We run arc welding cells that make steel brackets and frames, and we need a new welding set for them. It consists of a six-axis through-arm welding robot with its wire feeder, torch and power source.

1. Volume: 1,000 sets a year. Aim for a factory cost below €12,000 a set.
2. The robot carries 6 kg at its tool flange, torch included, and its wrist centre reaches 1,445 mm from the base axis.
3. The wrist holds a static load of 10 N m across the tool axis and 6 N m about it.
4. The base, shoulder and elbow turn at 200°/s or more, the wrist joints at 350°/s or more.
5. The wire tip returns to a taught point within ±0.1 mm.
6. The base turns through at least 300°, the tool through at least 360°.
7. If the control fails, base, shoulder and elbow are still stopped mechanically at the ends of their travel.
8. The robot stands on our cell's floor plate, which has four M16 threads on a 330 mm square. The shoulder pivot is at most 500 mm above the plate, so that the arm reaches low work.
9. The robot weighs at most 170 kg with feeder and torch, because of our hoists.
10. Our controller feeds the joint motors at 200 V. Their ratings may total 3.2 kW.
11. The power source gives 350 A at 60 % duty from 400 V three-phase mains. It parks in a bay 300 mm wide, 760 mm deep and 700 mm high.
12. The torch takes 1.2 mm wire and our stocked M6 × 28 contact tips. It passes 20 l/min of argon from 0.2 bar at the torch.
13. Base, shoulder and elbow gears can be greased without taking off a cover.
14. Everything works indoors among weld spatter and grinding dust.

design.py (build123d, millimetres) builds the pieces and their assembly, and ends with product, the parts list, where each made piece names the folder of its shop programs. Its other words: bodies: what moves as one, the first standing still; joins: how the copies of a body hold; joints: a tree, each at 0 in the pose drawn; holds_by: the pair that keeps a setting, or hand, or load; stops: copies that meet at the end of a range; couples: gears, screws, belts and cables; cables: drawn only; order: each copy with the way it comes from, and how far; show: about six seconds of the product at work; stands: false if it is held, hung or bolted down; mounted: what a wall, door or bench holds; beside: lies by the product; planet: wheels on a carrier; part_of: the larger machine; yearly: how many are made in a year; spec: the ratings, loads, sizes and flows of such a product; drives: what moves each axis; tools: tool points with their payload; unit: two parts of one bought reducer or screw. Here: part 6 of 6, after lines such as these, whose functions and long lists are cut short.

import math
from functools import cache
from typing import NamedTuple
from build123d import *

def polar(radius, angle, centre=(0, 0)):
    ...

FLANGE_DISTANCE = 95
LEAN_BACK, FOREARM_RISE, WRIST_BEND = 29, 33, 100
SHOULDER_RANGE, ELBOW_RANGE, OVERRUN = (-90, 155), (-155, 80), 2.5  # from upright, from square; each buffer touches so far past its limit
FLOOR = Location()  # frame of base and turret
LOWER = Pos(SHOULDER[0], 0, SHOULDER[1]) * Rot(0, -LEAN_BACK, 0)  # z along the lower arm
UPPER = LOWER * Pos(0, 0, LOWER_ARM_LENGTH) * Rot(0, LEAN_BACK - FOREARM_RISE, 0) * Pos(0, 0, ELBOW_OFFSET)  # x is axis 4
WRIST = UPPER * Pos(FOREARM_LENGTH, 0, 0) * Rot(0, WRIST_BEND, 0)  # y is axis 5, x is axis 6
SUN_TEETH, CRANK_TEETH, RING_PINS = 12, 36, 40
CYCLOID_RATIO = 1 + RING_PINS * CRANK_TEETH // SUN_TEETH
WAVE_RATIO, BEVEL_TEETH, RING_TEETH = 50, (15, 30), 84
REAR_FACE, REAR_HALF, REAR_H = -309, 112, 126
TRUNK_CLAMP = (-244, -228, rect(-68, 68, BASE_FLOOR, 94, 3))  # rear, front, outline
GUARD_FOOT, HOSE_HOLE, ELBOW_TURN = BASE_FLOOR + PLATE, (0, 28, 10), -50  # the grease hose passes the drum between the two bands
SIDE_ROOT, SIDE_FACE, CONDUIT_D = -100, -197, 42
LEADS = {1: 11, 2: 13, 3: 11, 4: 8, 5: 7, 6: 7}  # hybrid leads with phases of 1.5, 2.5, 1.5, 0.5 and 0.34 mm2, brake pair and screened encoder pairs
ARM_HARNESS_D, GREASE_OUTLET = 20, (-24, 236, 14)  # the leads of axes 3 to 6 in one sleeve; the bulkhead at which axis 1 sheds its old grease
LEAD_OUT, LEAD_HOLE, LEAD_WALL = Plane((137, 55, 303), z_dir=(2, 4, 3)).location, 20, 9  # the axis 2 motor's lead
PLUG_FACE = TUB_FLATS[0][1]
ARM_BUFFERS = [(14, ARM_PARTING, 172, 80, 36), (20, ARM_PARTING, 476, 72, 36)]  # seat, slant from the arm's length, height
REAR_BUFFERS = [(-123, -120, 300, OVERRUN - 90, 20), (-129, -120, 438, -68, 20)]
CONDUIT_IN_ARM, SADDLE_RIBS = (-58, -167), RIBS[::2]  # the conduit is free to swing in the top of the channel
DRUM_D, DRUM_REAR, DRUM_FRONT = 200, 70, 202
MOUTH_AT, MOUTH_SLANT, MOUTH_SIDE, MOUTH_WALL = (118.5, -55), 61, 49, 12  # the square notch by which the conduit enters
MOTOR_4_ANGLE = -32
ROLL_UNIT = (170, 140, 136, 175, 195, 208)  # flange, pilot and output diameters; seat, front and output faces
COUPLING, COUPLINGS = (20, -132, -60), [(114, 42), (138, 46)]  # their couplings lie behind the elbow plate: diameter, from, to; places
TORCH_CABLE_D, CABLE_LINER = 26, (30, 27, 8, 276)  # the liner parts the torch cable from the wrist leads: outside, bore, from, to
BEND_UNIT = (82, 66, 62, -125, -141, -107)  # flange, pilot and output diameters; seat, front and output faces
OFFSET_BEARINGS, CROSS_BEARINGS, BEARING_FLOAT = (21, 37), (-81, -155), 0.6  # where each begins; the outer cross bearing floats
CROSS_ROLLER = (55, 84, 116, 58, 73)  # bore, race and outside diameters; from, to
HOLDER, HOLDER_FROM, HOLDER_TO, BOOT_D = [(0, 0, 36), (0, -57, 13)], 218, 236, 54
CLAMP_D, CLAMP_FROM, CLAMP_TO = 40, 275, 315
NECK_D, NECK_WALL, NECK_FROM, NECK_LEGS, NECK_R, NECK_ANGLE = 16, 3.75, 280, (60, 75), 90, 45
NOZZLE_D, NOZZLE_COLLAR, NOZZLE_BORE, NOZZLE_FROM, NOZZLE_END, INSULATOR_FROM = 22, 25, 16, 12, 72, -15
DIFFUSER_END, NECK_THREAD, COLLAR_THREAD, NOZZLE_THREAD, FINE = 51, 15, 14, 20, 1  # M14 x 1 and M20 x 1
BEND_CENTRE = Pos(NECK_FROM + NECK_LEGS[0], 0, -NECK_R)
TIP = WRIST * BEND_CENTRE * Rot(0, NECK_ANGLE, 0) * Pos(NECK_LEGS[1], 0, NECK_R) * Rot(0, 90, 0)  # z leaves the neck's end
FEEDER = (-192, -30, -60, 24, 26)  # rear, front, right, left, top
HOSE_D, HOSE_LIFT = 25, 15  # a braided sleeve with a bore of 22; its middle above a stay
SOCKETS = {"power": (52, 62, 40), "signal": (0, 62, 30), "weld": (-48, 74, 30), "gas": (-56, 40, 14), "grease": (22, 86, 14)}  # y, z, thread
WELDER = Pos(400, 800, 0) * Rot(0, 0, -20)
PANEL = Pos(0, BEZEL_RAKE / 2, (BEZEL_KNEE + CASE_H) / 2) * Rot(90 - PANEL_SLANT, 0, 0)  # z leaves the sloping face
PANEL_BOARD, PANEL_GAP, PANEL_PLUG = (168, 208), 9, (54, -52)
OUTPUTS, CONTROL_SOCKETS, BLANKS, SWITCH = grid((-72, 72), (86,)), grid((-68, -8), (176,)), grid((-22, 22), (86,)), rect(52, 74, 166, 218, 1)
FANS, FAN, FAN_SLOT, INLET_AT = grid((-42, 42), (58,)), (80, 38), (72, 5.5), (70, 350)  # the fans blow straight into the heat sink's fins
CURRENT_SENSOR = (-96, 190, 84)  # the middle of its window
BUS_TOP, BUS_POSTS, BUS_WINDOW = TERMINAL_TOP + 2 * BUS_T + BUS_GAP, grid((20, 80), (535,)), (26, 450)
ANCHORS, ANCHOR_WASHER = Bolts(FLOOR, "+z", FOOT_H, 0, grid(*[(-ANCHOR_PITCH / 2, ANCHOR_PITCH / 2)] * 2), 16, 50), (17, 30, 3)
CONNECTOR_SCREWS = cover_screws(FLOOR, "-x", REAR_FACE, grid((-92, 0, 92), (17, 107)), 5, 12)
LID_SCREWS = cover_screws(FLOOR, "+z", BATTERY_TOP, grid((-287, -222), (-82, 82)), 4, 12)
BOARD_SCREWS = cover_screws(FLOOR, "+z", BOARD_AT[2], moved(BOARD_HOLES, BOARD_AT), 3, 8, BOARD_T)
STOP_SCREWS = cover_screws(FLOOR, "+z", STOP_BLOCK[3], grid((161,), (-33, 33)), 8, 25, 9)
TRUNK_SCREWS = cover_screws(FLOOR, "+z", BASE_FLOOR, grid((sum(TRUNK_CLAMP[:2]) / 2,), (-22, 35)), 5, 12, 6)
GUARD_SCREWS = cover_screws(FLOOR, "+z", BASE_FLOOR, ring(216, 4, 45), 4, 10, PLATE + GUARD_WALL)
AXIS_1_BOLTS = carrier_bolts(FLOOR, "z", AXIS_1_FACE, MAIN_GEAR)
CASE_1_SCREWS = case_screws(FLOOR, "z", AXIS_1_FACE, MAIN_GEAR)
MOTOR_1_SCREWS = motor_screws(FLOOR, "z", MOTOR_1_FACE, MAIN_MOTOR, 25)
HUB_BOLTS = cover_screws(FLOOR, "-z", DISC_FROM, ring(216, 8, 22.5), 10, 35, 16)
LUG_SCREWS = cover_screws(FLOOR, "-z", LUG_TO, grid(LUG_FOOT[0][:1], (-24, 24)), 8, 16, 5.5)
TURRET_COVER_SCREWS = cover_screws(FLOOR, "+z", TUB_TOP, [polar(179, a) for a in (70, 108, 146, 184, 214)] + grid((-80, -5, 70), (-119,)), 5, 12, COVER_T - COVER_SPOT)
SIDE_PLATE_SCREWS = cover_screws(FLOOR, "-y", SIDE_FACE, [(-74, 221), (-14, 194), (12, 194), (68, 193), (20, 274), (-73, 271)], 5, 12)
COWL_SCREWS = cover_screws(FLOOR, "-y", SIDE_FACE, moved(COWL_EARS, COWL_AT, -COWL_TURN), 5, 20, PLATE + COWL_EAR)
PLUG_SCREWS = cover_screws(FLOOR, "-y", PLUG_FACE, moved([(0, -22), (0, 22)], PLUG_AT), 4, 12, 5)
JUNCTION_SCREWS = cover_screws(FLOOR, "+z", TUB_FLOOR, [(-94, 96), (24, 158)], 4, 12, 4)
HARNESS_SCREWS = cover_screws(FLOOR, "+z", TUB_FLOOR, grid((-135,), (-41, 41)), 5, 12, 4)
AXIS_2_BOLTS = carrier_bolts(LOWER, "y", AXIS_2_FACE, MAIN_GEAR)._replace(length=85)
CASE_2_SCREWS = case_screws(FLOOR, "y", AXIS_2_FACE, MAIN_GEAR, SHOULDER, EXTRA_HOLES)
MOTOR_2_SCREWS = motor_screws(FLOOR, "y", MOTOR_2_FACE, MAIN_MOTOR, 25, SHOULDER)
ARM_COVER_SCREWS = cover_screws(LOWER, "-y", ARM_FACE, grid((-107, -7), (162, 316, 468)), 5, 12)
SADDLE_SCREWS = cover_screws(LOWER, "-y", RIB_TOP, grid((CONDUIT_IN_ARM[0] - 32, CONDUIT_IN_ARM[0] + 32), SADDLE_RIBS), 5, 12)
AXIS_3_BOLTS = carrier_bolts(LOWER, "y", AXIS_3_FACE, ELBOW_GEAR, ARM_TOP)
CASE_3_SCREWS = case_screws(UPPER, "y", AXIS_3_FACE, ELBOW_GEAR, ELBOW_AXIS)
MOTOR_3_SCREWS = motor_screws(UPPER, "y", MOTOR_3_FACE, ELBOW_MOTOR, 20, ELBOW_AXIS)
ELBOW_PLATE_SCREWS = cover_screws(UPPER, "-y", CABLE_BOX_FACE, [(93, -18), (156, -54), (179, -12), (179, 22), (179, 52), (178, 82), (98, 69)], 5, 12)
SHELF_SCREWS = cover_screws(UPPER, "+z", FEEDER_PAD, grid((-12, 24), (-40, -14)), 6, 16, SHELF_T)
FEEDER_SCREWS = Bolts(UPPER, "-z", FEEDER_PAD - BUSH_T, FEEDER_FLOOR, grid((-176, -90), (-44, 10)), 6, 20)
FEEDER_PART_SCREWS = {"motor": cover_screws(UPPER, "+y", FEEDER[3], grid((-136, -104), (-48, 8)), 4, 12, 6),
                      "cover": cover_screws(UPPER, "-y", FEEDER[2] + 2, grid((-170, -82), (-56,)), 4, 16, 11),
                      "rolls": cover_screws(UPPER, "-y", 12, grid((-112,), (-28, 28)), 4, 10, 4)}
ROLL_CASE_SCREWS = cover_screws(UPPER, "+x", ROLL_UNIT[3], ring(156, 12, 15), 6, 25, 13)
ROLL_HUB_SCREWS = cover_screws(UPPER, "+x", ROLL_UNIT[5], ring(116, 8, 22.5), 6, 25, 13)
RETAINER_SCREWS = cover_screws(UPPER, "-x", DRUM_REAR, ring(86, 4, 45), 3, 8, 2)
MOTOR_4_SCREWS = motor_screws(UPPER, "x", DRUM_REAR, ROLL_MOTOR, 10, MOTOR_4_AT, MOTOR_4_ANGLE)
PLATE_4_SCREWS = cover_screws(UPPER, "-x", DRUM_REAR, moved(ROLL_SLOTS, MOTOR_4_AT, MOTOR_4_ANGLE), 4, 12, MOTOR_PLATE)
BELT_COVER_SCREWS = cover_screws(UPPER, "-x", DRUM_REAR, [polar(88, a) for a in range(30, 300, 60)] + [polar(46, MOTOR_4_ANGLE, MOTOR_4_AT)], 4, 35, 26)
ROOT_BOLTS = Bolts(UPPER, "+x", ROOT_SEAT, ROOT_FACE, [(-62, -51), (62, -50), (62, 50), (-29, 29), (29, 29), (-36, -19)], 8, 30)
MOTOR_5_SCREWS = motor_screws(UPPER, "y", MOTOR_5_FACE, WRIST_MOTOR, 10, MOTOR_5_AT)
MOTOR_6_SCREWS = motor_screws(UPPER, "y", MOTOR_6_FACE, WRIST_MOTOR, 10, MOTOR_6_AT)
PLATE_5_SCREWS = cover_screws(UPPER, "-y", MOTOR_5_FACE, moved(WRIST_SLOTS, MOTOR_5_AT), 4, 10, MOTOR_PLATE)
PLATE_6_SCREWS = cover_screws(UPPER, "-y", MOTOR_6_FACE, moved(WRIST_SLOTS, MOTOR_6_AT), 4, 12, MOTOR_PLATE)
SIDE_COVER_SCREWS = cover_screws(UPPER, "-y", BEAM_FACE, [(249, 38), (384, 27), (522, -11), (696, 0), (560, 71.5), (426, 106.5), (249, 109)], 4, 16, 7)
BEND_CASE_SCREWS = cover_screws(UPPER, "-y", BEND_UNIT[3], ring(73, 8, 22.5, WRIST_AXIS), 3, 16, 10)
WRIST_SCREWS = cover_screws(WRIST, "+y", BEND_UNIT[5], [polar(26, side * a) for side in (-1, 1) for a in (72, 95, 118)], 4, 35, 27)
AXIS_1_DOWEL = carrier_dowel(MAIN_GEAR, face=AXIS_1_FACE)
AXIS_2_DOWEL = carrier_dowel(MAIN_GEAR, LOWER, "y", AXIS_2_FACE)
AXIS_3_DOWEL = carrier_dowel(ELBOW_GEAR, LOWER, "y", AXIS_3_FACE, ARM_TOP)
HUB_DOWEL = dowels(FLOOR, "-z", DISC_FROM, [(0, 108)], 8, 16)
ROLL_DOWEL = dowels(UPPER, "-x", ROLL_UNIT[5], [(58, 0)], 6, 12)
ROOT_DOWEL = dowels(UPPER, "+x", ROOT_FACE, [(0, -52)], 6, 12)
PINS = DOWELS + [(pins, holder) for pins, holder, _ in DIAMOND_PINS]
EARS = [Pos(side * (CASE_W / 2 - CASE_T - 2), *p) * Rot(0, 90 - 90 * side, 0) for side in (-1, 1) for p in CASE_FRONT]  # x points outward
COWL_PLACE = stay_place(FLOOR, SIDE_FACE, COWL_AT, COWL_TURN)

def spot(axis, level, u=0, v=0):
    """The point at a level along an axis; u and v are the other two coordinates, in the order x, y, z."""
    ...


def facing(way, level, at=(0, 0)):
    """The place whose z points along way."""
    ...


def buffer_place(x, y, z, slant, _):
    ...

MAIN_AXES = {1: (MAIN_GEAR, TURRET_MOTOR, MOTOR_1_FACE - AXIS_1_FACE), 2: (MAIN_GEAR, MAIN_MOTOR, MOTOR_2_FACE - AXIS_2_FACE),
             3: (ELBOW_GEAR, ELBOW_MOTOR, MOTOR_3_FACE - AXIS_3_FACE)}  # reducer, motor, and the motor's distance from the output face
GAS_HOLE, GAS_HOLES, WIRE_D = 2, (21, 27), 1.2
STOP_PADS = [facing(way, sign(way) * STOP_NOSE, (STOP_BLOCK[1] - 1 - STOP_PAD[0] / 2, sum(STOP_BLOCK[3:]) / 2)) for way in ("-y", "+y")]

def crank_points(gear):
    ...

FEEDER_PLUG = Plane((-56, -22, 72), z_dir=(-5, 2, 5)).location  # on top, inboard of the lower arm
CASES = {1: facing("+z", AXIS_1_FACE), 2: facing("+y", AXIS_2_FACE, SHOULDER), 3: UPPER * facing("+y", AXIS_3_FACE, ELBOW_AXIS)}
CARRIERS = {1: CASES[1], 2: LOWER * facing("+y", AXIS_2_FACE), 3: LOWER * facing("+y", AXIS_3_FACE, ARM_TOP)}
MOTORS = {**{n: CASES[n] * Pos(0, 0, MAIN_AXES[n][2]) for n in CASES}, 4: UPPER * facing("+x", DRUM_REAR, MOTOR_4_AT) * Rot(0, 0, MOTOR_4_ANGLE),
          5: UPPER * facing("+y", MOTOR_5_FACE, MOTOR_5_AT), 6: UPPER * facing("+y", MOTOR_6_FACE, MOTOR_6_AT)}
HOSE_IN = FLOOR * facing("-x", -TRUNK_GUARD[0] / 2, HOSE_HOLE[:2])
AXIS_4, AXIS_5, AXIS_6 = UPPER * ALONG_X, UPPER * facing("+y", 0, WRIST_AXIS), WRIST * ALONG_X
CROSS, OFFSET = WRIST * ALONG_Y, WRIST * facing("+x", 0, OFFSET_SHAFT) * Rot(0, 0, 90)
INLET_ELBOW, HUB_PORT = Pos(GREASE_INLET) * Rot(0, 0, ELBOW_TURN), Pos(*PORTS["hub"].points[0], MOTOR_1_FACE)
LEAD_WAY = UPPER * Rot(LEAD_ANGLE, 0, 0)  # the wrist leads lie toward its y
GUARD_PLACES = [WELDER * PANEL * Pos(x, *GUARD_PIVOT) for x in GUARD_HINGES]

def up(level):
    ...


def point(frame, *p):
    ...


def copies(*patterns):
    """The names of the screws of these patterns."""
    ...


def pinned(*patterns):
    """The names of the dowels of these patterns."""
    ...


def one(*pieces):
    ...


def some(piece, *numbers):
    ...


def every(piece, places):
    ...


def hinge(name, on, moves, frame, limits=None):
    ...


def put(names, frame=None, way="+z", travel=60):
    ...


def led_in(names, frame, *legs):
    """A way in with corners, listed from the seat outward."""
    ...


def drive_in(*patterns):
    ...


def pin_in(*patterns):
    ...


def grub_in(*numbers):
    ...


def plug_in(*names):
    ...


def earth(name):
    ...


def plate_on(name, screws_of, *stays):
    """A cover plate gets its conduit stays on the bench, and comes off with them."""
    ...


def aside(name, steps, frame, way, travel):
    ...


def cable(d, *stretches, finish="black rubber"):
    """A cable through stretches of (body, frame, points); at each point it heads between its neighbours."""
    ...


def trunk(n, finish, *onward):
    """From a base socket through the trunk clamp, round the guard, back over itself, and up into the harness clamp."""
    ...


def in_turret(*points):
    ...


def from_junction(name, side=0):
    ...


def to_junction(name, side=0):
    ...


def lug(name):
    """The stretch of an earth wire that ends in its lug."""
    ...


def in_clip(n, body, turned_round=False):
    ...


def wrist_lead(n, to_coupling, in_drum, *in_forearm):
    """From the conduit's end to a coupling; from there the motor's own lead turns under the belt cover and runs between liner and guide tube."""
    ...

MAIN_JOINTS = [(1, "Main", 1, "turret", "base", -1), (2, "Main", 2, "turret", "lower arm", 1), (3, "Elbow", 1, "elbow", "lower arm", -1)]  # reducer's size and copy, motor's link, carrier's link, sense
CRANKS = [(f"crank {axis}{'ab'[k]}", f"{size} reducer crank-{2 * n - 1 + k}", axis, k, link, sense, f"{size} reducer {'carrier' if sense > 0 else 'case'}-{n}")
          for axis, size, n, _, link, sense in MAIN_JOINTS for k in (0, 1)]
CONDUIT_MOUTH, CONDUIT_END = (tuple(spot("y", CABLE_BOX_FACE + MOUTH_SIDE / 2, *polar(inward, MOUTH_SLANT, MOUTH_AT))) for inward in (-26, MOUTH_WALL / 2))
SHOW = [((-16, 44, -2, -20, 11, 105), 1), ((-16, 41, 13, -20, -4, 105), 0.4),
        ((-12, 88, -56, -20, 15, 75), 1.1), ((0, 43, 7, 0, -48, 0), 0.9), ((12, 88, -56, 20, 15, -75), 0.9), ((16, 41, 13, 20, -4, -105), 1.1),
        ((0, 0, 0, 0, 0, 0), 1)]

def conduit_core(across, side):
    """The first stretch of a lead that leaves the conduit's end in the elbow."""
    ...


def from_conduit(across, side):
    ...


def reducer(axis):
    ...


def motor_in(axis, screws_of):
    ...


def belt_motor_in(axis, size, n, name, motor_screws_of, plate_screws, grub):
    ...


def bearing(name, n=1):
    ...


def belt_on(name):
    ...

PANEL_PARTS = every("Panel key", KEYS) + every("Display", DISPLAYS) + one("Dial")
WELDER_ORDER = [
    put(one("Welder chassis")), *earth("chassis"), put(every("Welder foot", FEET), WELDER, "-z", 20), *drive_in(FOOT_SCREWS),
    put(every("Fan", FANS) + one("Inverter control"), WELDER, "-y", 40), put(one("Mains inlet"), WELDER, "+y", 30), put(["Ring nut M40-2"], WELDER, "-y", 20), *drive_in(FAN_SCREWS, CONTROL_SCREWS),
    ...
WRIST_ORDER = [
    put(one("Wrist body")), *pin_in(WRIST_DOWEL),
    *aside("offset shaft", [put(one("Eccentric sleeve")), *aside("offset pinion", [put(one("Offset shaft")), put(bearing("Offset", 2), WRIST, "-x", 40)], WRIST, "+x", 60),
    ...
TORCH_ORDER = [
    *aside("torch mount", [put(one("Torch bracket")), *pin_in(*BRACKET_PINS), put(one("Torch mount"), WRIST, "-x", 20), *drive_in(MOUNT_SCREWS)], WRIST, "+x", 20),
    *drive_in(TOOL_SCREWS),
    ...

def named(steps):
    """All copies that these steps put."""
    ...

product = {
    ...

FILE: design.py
    "joins": [
        *[[*one(*pair), "press"] for pair in (("Guide tube", "Forearm hub"), ("Cross seal", "Bearing sleeve"), ("Rear seal", "Wrist body"), ("Front seal", "Wrist cap"),
                                              ("Roll bearing inner", "Roll shaft"), ("Ring gear", "Flange bearing inner"), ("Guide bush", "Guide tube"),
                                              ("Liner clamp", "Forearm"), ("Cable liner", "Liner clamp"), ("Coupling clamp", "Elbow housing"),
                                              ("Clamp liner", "Neck clamp"), ("Neck pin", "Torch neck"), ("Bevel pin", "Cross shaft"), ("Bevel pin", "Bevel pinion"), ("Key", "Cross shaft"))],
        ["Key-2", "Offset shaft-1", "press"],
        *[[copy, "Bezel-1", "clamp"] for copy in every("Clip nut", EARS)],
        *[[copy, f"{holder}-1", "press"] for pins, holder in PINS for copy in pinned(pins)],
        *[[f"{part}-{n}", f"{holder}-1", "glue"] for n in (1, 2) for part, holder in (("Stop pad", "Stop block"), ("Hinge leaf", "Panel guard"))],
        *[[f"{part}-{n}", f"{holder}-1", "press"] for n in (1, 2)
          for part, holder in (("Cross bearing inner", "Cross shaft"), ("Offset bearing inner", "Offset shaft"), ("Offset bearing outer", "Eccentric sleeve"), ("Lead coupling", "Coupling clamp"))],
        *[[copy, *join] for copy in PANEL_PARTS for join in (("Operator panel-1", "snap"), ("Panel board-1", "solder"))],
        *[[*one(*pair), "snap"] for pair in (("Hose grommet", "Trunk guard"), ("Turret grommet", "Turret"), ("Elbow grommet", "Elbow housing"),
                                             ("Lead clamp", "Elbow housing"), ("Circlip", "Bearing sleeve"))],
    ],
    # The six ranges are the controller's limits; axes 1, 2 and 3 meet urethane just beyond both ends of theirs.
    "joints": [
        hinge("axis 1", "base", "turret", CASES[1], [-170, 170]),
        hinge("axis 2", "turret", "lower arm", CASES[2], [LEAN_BACK + limit for limit in SHOULDER_RANGE]),
        hinge("axis 3", "lower arm", "elbow", CASES[3], [FOREARM_RISE - LEAN_BACK + limit for limit in ELBOW_RANGE]),
        hinge("axis 4", "elbow", "forearm", AXIS_4 * up(ROLL_UNIT[4]), [-155, 155]),
        hinge("axis 5", "forearm", "wrist", AXIS_5 * up(BEND_UNIT[3]), [-135 - WRIST_BEND, 135 - WRIST_BEND]),
        hinge("axis 6", "wrist", "flange", AXIS_6 * up(CROSS_ROLLER[3]), [-205, 205]),
        *[hinge(f"rotor {n}", link, f"rotor {n}", MOTORS[n]) for n, link in enumerate(("turret", "turret", "elbow", "elbow", "forearm", "forearm"), 1)],
        *[hinge(name, link, name, CARRIERS[axis] * Pos(*crank_points(MAIN_AXES[axis][0])[k], 10)) for name, _, axis, k, link, *_ in CRANKS],
        hinge("roll input", "elbow", "roll input", AXIS_4 * up(DRUM_REAR)),
        hinge("bend input", "forearm", "bend input", AXIS_5 * up(BEND_UNIT[4])),
        hinge("cross shaft", "wrist", "cross shaft", CROSS * up(CROSS_BEARINGS[0])),
        hinge("offset shaft", "wrist", "offset shaft", OFFSET * up(OFFSET_BEARINGS[0])),
        {**hinge("guard", "base", "guard", GUARD_PLACES[0] * facing("-x", 0), [0, 90]), "holds_by": one("Hinge leaf", "Hinge block")},
    ],
    "stops": [{"joint": "guard", "at": 0, "between": one("Panel guard", "Operator panel")}, {"joint": "guard", "at": 90, "between": one("Hinge leaf", "Hinge block")}],
    "couples": [
        *[{"follows": name, "drive": f"axis {axis}", "ratio": -sense * RING_PINS, "between": [copy, output], "unit": True} for name, copy, axis, _, _, sense, output in CRANKS],
        *[{"follows": f"rotor {axis}", "drive": f"axis {axis}", "ratio": sense * CYCLOID_RATIO, "between": [f"Axis {axis} pinion-1", f"{size} reducer crank-{2 * n - 1}"], "planet": True}
          for axis, size, n, _, _, sense in MAIN_JOINTS],
        {"follows": "roll input", "drive": "axis 4", "ratio": -WAVE_RATIO, "between": one("Roll wave generator", "Roll reducer output"), "unit": True},
        {"follows": "rotor 4", "drive": "roll input", "between": one("Roll motor pulley", "Roll pulley"), "belt": "Roll belt-1"},
        {"follows": "bend input", "drive": "axis 5", "ratio": -WAVE_RATIO, "between": one("Bend wave generator", "Bend reducer output"), "unit": True},
        {"follows": "rotor 5", "drive": "bend input", "between": one("Bend motor pulley", "Bend pulley"), "belt": "Bend belt-1"},
        {"follows": "offset shaft", "drive": "axis 6", "ratio": -RING_TEETH / SUN_TEETH, "between": one("Offset shaft", "Ring gear")},
        {"follows": "cross shaft", "drive": "offset shaft", "ratio": BEVEL_TEETH[1] / BEVEL_TEETH[0], "between": one("Bevel pinion", "Bevel gear")},
        # The cross shaft's angle is counted in the wrist, so this rotor also makes three turns for each of axis 5
        {"follows": "rotor 6", "drive": "cross shaft", "between": one("Twist motor pulley", "Twist pulley"), "belt": "Twist belt-1"},
    ],
    # Motor torque x ratio x efficiency (cycloidal and gears 0.8, strain wave 0.68); the peak is three times that, or the limit of reducer, belt or bevel gears.
    # Axis 4: of 1.58 N m at its wave generator, 0.6 go in the unit's drag, and 0.85 of the rest reach the joint.
    "drives": [
        {"joint": "axis 1", "by": one("Turret motor", "Turret rotor"), "rated": 345, "peak": 1030, "speed": 240, "brake": True},
        {"joint": "axis 2", "by": one("Shoulder motor", "Shoulder rotor"), "rated": 550, "peak": 1500, "speed": 240, "brake": True},
        {"joint": "axis 3", "by": one("Elbow motor", "Elbow rotor"), "rated": 230, "peak": 610, "speed": 230, "brake": True},
        {"joint": "axis 4", "by": one("Roll motor", "Roll rotor"), "rated": 42, "peak": 125, "speed": 430, "brake": True},
        {"joint": "axis 5", "by": one("Wrist motor", "Wrist rotor"), "rated": 14.5, "peak": 43, "speed": 430, "brake": True},
        {"joint": "axis 6", "by": ["Wrist motor-2", "Wrist rotor-2"], "rated": 10.7, "peak": 18, "speed": 630, "brake": True, "with": "axis 5"},
    ],
    "tools": [{"on": "Tool flange-1", "at": point(WRIST, FLANGE_DISTANCE, 0, 0), "payload_kg": 6}],
    # Rails, all from the controller's cabinet through the base's sockets:
    #   200 V three-phase from six servo amplifiers, peak 14, 21, 13, 8, 3 and 3 A: power socket, two power trunks, junction, one hybrid lead a motor.
    #   Earth: from the power socket to a lug on the connector plate, and in each lead to its motor's frame.
    #   24 V 3 A from six brake outputs: the same way. The two-channel stop circuit cuts amplifiers and brake outputs, and ends the arc.
    #   5 V 1 A for the six encoders, 3.6 V from the battery board while it is off: signal socket, signal trunk, junction, a screened pair in each motor's lead.
    #   24 V 5 A for feeder motor, gas valve and shock sensor (a stop input): signal socket, signal trunk, junction, feeder plug, thin conduit, a pair inside the torch cable's jacket.
    #   Welding current, 350 A at 60 % in 2 x 25 mm2, and gas: their sockets, feeder plug, thin conduit, feeder, torch cable, neck, tip and nozzle.
    # The three trunks of each axis 1 band are sewn side by side into a greased canvas sheath with a spring guard; each is drawn with its share of it
    # Power source: inlet, breaker, rectifier, bus with capacitors and snubbers, IGBTs, transformer, diodes, choke, outputs.
    # Its control lies on two phases behind the breaker, and feeds gates and fans at 24 V, and the panel board at 5 V over a CAN lead.
    # The link charges through a resistor until the control fires the rectifier's thyristor, and a second one bleeds it; a Hall sensor and a lead to each output close the arc's control loop.
    # Chassis, cover and side each have an earth wire. It stands unplugged, as delivered: mains, work lead, wire drum and gas bottle belong to the cell.
    "cables": [
        trunk(0, "#8a8a80 fabric", in_turret((-121, 23, 247), (-102, 64, 250), (-71, 85, 233)), to_junction("signal")),
        trunk(1, "#8a8a80 fabric", in_turret((-135, 22, 247), (-131, 60, 255), (-112, 98, 238)), to_junction("power", 5)),
        trunk(2, "#8a8a80 fabric", in_turret((-146, 22, 247), (-140, 65, 255), (-120, 106, 238)), to_junction("power", -5)),
        trunk(3, "#8a8a80 fabric", in_turret((-122, -22, 247), (-113, -61, 254), (-103, -112, 235), (-103, PLUG_FACE, 235))),
        trunk(4, "#8a8a80 fabric", in_turret((-133, -22, 247), (-124, -62, 255), (-113, -112, 235), (-113, PLUG_FACE, 235))),
        trunk(5, "#8a8a80 fabric", in_turret((-141, -21, 240), (-128, -61, 235), (-111, -112, 226), (-111, PLUG_FACE, 226))),
        cable(3, ("base", FLOOR, (-241, 0, 131), (-239, 0, 144), (-228, -14, 140), (-229, -18, 116), (-252, -8, 98), (-276, -6, 72), (REAR_FACE + 12, -6, 68)), finish="red rubber"),
        cable(6, ("base", FLOOR, *((x, *SOCKETS["grease"][:2]) for x in (REAR_FACE + 12, *TRUNK_CLAMP[:2])), (-186, 8, 72), (-148, -2, 34), *((x, *HOSE_HOLE[:2]) for x in (-126, -116)),
                  (-99, -10, 28), (-86, -42, 28), (-58, -82, 28), (-32, -95, 28)), ("base", INLET_ELBOW, (0, -18, 7), (0, -14, 7)), finish="white plastic"),  # grease into axis 1, and out of it
        cable(8, ("turret", HUB_PORT, (0, 0, 16), (0, 0, 40)), in_turret((-4, -84, 222), (-16, -126, 236), *(spot("y", SIDE_FACE + inside, *GREASE_OUTLET[:2]) for inside in (30, 12))), finish="white plastic"),
        cable(LEADS[1], from_junction("axis 1"), in_turret((40, 139, 240), (54, 118, 253), (48, 92, 259), (24, 75, 257), (20, 75, 257))),
        cable(LEADS[2], from_junction("axis 2"), in_turret((82, 86, 211), (94, 41, 211), (111, 15, 244), (125, 24, 278)), ("turret", LEAD_OUT, (0, 0, -14), (0, 0, 6)),
              in_turret((168, 103, 347), (185, 148, 370), (185, 156, 370))),
        cable(5, from_junction("feeder"), in_turret((-90, 20, 214), (-96, -60, 220), (-105, -112, 226), (-105, PLUG_FACE, 226))),

        cable(ARM_HARNESS_D, from_junction("arm"), in_turret((74, 54, 238), (81, 0, 238), (76, -80, 230), (68, -164, 228)), ("turret", COWL_PLACE, (0, -14, 2), (0, 24, MOUTH_SIDE / 2), (0, 28, MOUTH_SIDE / 2))),
        cable(CONDUIT_D, ("turret", COWL_PLACE, (0, 28, MOUTH_SIDE / 2), (0, 48, MOUTH_SIDE / 2)), in_turret((201, -268, 367)),
              ("lower arm", LOWER, (21, -260, 6), (-38, -195, 113), (-46, -173, 141),
               *((*CONDUIT_IN_ARM, z) for z in (*SADDLE_RIBS, 470)), (-21, -155, 619)),
              ("elbow", UPPER, CONDUIT_MOUTH, CONDUIT_END), finish="#221f26 plastic"),
        cable(LEADS[3], from_conduit(6, 8), ("elbow", UPPER, (137, -115, -29), (135, -83, -23), (132, -51, -48), (120, -51, -113), (103, -34, -134), (96, -14, -139), (96, 8, -139),
                                             (14, 131, -137), (23, 174, -154), (17, 189, -188), (-10, 162, -234), (0, 116, -250), (0, 110, -250))),
        cable(LEADS[4], from_conduit(-7, 8), ("elbow", UPPER, (118, -116, -18), (116, -76, -14), (112, -30, -42), (112, 16, -54), (134, 50, -44), (142, *polar(88, MOTOR_4_ANGLE)), (142, *polar(92, MOTOR_4_ANGLE)))),
        *wrist_lead(0, [*conduit_core(-5, -8), (113, -157, -3), (111, -151, 31)], [(107, -44, 45)], (273, -16, 27), (295, -20, 59), (323, -18, 77), (345, -16, 77), (358, -24, 76)),
        *wrist_lead(1, [*conduit_core(5, -8), (136, -157, 4), (136, -150, 36)], [(123, -33, 54)], (264, -9, 25), (279, -23, 56), (281, -34, 72)),
        cable(HOSE_D, ("turret", FLOOR, (-108, -178, 232), (-94, -218, 226), (-44, -270, 218), (14, -292, 226)), in_clip(0, "turret"), ("turret", FLOOR, (110, -306, 336)),
              ("lower arm", LOWER, (-48, -330, -30), (-8, -322, 30), (-24, -280, 84), (-68, -240, 122)), in_clip(1, "lower arm"), ("lower arm", LOWER, (-56, -229, 330)), in_clip(2, "lower arm"),
              ("lower arm", LOWER, (-60, -227, 545), (-24, -223, 625)), ("elbow", UPPER, (84, -211, -108), (146, -203, -52)), in_clip(3, "elbow", True),
              ("elbow", UPPER, (84, -167, 108), (18, -83, 162), (-168, -69, 192), (-213, 9, 221), (-184, 78, 207), (-124, 88, 160)), ("elbow", UPPER * FEEDER_PLUG, (0, 0, 12), (0, 0, 0)), finish="#26262e plastic"),
        cable(5, ("elbow", UPPER, (-74, -24, 80), (-92, -28, 82), (-106, -26, 70), (-110, -24, 50))),  # the feeder's own lead leaves the conduit beside the plug
        cable(5, ("elbow", UPPER, (-44, FEEDER[3], 34), (-42, 42, 33), (-32, 56, 22), (-30, 58, 5))),
        cable(TORCH_CABLE_D, ("elbow", UPPER, (0, 0, 0), (100, 0, 0)), ("forearm", UPPER, (250, 0, 0), (CABLE_LINER[3], 0, 0), (350, 4, 8), (450, 6, 52), (560, 2, 86)),
              ("wrist", WRIST, (-40, 0, -12), (10, 0, 0)), ("flange", WRIST, (70, 0, 0), (108, 0, 0))),
        cable(3, ("flange", WRIST, (138, 20, 0), (148, 28, 0), (170, 30, 0), (200, 30, 0))),  # the shock sensor's pair leaves the torch cable's jacket at the nut
        cable(4, ("flange", WRIST, (HOLDER_FROM - 18, 0, 0), (CLAMP_TO, 0, 0)), ("flange", WRIST * BEND_CENTRE, *[spot("y", 0, *polar(NECK_R, 90 - a)) for a in (0, 15, 30, 45)]),
              ("flange", TIP, (0, 0, -50), (0, 0, -20), (0, 0, DIFFUSER_END - 8)), finish="steel"),  # the wire's liner
        cable(WIRE_D, ("flange", TIP, (0, 0, DIFFUSER_END), (0, 0, NOZZLE_END + 12)), finish="copper"),
        *[cable(d, ("base", WELDER, *points)) for d, *points in (
            (14, (70, 626, 350), (76, 540, 330), (90, 260, 240), (66, 100, 214), (63, 53, 214)),  # mains to the breaker, and on to the rectifier
            (14, (63, 53, 170), (58, 100, 176), (-20, 240, 230), (-74, 480, 236), (-72, 540, 216), (-70, 555, 176)),
            *((5, (-70, 555 + side / 4, 176), (-70, 555 + side, 150), (-70, 555 + side, 135)) for side in (-16, 0, 16)),
            (3, (-26, 539, 135), (-37, 527, 152), (-48, 514, 135)), (3, (-26, 514, 135), (-16, 534, 156), (-26, 555, 135)),  # precharge and bleed resistors
            *((3, (x, 486, 135), (x, 482, 150), (x, 464, 154), (x, 454, 144)) for x in (-48, -26)),
            *((6, (x, 555, 135), (x, 540, 166), (x, 502, 180), (x, 464, 172), (x, 450, 145)) for x in (-48, -26)),  # the rectifier feeds the bus; the switched current stays in its plates
            (8, (-70, 450, 135), (-70, 436, 180), (-66, 400, 198), (-58, 290, 196), (-54, 262, 155.5)),  # primary
            (8, (*BUS_WINDOW, 135), (*BUS_WINDOW, 160), (28, 410, 205), (46, 290, 210), (54, 262, 155.5)),
            (12, (-20, 268, 155.5), (-22, 318, 190), (-26, 370, 135)), (12, (20, 268, 155.5), (22, 318, 190), (26, 370, 135)),  # secondary to the anodes
            (12, (-48, 370, 135), (0, 394, 176), (48, 370, 135)), (14, (48, 370, 135), (72, 320, 180), (72, 200, 180), (40, 150, 125.5)),  # cathodes to the choke
            (14, (60, 108, 78), (70, 60, 86), (72, 15, 86)), (14, (-70, 256, 90), (-92, 224, 85), CURRENT_SENSOR, (-96, 160, 84), (-88, 90, 86), (-72, 15, 86)),  # plus from the choke, minus from the centre tap
            (4, (10, 608.5, 260), (8, 540, 264), (2, 440, 190), (2, 416, 140), (12, 420, 121), (20, 433, 120)),  # gates, fans, panel and sockets
            *((4, (x / 4 - 20, 608.5, 230), (x / 4 - 20, 590, 214), (x / 2 - 10, 604, 166), (x, 618, 120), (x, 618, z + FAN[0] / 2)) for x, z in FANS),
            (3, (-54, 608.5, 226), (-54, 588, 206), (-50, 574, 160), (-50, 572, 129)),  # the thyristor's gate; then the current sensor and the arc's voltage
            (3, (-86, 608.5, 280), (-106, 400, 260), (-104, 220, 170), (-96, 190, 105)),
            *((3, (-76, 608.5, 300), (1.4 * x, 300, 280), (1.4 * x, 80, 150), (x + 8, 30, z + 14), (x + 8, 15, z + 8)) for x, z in OUTPUTS),
            (4, (-70, 608.5, 250), (-74, 570, 248), (-94, 510, 212), (-88, 474, 170), (-78, 460, 129)),
            (5, (-40, 608.5, 330), (-30, 400, 350), (40, 160, 330), point(PANEL, *PANEL_PLUG, -18)), (4, (-80, 608.5, 320), (-86, 300, 290), (-72, 80, 184), (-68, 15, 176)),
            (4, (-60, 608.5, 320), (-60, 300, 280), (-12, 80, 190), (-8, 15, 176)),
            (4, (-74, 555, 135), (-90, 562, 180), (-86, 588, 226), (-84, 608.5, 236)), (4, (-74, 571, 135), (-80, 578, 180), (-78, 592, 218), (-76, 608.5, 226)))],  # the control's supply, from two phases
        cable(4, ("base", FLOOR, (REAR_FACE + 12, 62, 52), (REAR_FACE + 30, 72, 46), (REAR_FACE + 24, 70, 36)), lug("robot"), finish="green rubber"),
        cable(4, ("base", WELDER, (78, 626, 342), (84, 596, 330), (108, 600, 304)), lug("chassis"), finish="green rubber"),
        cable(4, ("base", WELDER, (70, 628, 300), (70, 596, 304), (98, 540, 330), (100, 400, 470), (104, 220, 515)), lug("cover"), finish="green rubber"),
        cable(4, ("base", WELDER, (70, 628, 300), (56, 590, 320), (0, 590, 410), (-84, 606, 420)), lug("side"), finish="green rubber"),
    ],
    "order": [
        put(one("Base")), *pin_in(AXIS_1_DOWEL), put(one("Grease elbow"), FLOOR, "+z", 140), {"put": one("Trunk clamp"), "path": [[110, 0, 0], [0, 0, 140]]}, *drive_in(TRUNK_SCREWS),
        put(one("Slide ring"), FLOOR, "+z", 150), put(one("Trunk guard"), FLOOR, "+z", 150), *drive_in(GUARD_SCREWS), put(one("Hose grommet"), HOSE_IN, "+z", 12),
        *aside("stop", [put(one("Stop block")), *[put(some("Stop pad", n), place, "+z", 10) for n, place in enumerate(STOP_PADS, 1)]], FLOOR, "+z", 30), *drive_in(STOP_SCREWS),
        *aside("connector plate", [put(one("Connector plate")), put(one("Power socket", "Signal socket", "Weld socket", "Gas inlet", "Grease inlet"), FLOOR, "-x", 30),
                                   put(one("Ring nut M40") + some("Ring nut M14", 1, 2) + some("Ring nut M30", 1, 2), FLOOR, "+x", 20), *earth("robot")], FLOOR, "-x", 30), *drive_in(CONNECTOR_SCREWS),
        put(one("Battery board"), FLOOR), *drive_in(BOARD_SCREWS), put(one("Battery lid"), FLOOR), *drive_in(LID_SCREWS),
        put(every("Anchor washer", ANCHORS.points), FLOOR), put(every("Anchor bolt", ANCHORS.points), FLOOR),
        *aside("turret", [put(one("Turret")), *pin_in(HUB_DOWEL), put(one("Turret hub", "Stop lug"), FLOOR, "-z", 20), *drive_in(HUB_BOLTS, LUG_SCREWS), put(one("Hose nipple"), FLOOR, "+z", 20),
                          put(reducer(1), FLOOR, "-z"), *drive_in(CASE_1_SCREWS)], FLOOR, "+z", 160),
        *drive_in(AXIS_1_BOLTS), put(one("Harness junction", "Harness clamp"), FLOOR, "+z", 140), *drive_in(JUNCTION_SCREWS, HARNESS_SCREWS), *motor_in(1, MOTOR_1_SCREWS),
        put(one("Turret cover"), FLOOR), *drive_in(TURRET_COVER_SCREWS), put(one("Feeder plug"), FLOOR, "-y"), *drive_in(PLUG_SCREWS),
        put(one("Turret grommet"), LEAD_OUT, "+z", 20), put(reducer(2), FLOOR, "-y"), *drive_in(CASE_2_SCREWS),
        *aside("lower arm", [put(one("Lower arm")), *pin_in(AXIS_2_DOWEL, AXIS_3_DOWEL)], FLOOR, "-y", 80), *drive_in(AXIS_2_BOLTS), *motor_in(2, MOTOR_2_SCREWS),
        *[put(some(name, n), LOWER * buffer_place(*buffer), "+z", 20) for name, buffers in (("Buffer", ARM_BUFFERS), ("Rear buffer", REAR_BUFFERS)) for n, buffer in enumerate(buffers, 1)],
        *plug_in("barrel", "shoulder", "elbow"), put(every("Conduit saddle", SADDLE_RIBS), LOWER, "-y"), *drive_in(SADDLE_SCREWS),
        *aside("elbow", [put(one("Elbow housing")), put(one("Elbow grommet"), UPPER, "+y", 25), put(one("Conduit insert"), UPPER, "-y"), *plug_in("leg"),
                         led_in(one("Lead clamp"), LEAD_WAY, ("+x", 25), ("-y", 40), ("+x", 120)),
                         put(reducer(3), UPPER, "-y"), *drive_in(CASE_3_SCREWS)], UPPER, "+y", 100), *drive_in(AXIS_3_BOLTS), *motor_in(3, MOTOR_3_SCREWS),
        *belt_motor_in(4, "Roll", 1, "Roll", MOTOR_4_SCREWS, PLATE_4_SCREWS, 7),  # it is plugged in through the open front of the drum
        *aside("axis 4 reducer", [put(one("Roll reducer case", "Roll reducer output", "Roll wave generator", "Roll reducer seal")), put(one("Roll shaft"), UPPER, "-x", 20),
                                  *grub_in(1, 2)], UPPER, "+x", 170),
        *drive_in(ROLL_CASE_SCREWS), put(bearing("Roll"), UPPER, "-x", 40), put(one("Bearing retainer"), UPPER, "-x", 30), *drive_in(RETAINER_SCREWS),
        put(one("Roll pulley"), UPPER, "-x", 20), *grub_in(3, 4), belt_on("Roll"),
        *aside("forearm hub", [put(one("Forearm hub")), *pin_in(ROOT_DOWEL, ROLL_DOWEL), put(one("Guide tube"), UPPER, "-x", 30)], UPPER, "+x", 180), *drive_in(ROLL_HUB_SCREWS),
        put(one("Guide bush"), UPPER, "-x", 20), put(one("Forearm"), UPPER, "+x", 20), *drive_in(ROOT_BOLTS),
        put(one("Bend reducer case", "Bend reducer output", "Bend wave generator"), UPPER, "-y"), *drive_in(BEND_CASE_SCREWS),
        *aside("wrist", WRIST_ORDER, WRIST, "+y", 80), *drive_in(WRIST_SCREWS), put(bearing("Cross", 2), UPPER, "-y", 30),
        put(one("Bend pulley"), UPPER, "-y", 30), *grub_in(5, 6), *belt_motor_in(5, "Wrist", 1, "Bend", MOTOR_5_SCREWS, PLATE_5_SCREWS, 8), belt_on("Bend"),
        put(one("Key"), CROSS, "+x", 10), put(one("Twist pulley"), UPPER, "-y", 20), *grub_in(10), *belt_motor_in(6, "Wrist", 2, "Twist", MOTOR_6_SCREWS, PLATE_6_SCREWS, 9), belt_on("Twist"),
        put(one("Liner clamp"), UPPER, "+x", 30), put(one("Cable liner"), UPPER, "-x", 280),
        *aside("couplings", [put(every("Lead coupling", COUPLINGS)), put(one("Coupling clamp"), UPPER, "+y", 40)], UPPER, "-y", 120),
        put(one("Side cover"), UPPER, "-y", 40), *drive_in(SIDE_COVER_SCREWS), put(one("Feeder shelf"), UPPER, "-x", 80), *drive_in(SHELF_SCREWS),
        put(one("Belt cover"), UPPER, "-x", 40), *drive_in(BELT_COVER_SCREWS),
        *aside("turret plate", [put(one("Turret plate")), put(one("Grease outlet"), FLOOR, "-y", 30), put(["Ring nut M14-3"], FLOOR, "+y", 20)], FLOOR, "-y", 30), *drive_in(SIDE_PLATE_SCREWS),
        put(one("Conduit grommet"), FLOOR, "-y", 20), *plate_on("Conduit cowl", COWL_SCREWS, 0)[:-1],
        *[led_in([copy], COWL_PLACE, ("+z", 22), (side, 50)) for copy, side in zip(copies(COWL_SCREWS), ("-x", "+x"))],  # from the side, under the stay
        *plate_on("Arm cover", ARM_COVER_SCREWS, 1, 2), *plate_on("Elbow plate", ELBOW_PLATE_SCREWS, 3),
        put(one("Feeder insulator"), UPPER, "+z", 20), put(every("Insulating bush", FEEDER_SCREWS.points), UPPER, "-z", 10), put(one("Inlet bush"), UPPER, "+x", 20),
        *aside("feeder", [put(one("Wire feeder")), put(one("Feeder motor"), UPPER, "+y"), put(one("Feeder cover", "Feed rolls"), UPPER, "-y", 80),
                          *drive_in(*FEEDER_PART_SCREWS.values())], UPPER, "+z", 160), *drive_in(FEEDER_SCREWS),
        *TORCH_ORDER, *aside("power source", WELDER_ORDER, FLOOR, "+z", 50),
    ],
    "show": [{"move": {f"axis {n}": angle for n, angle in enumerate(pose, 1)}, "seconds": seconds} for pose, seconds in SHOW],
    "stands": False,
    "mounted": ["Base-1"],
    "part_of": "welding cell with a tapped floor plate",
    "beside": named(WELDER_ORDER),
    "spec": {"grams": 153000, "volts": 200, "watts": 3200,
             "flows": [{"of": "argon", "bar": 0.2, "in": point(WRIST, HOLDER_FROM, 0, 0), "out": point(TIP, 6, 0, NOZZLE_END - 3), "bore": GAS_HOLE}]},
}
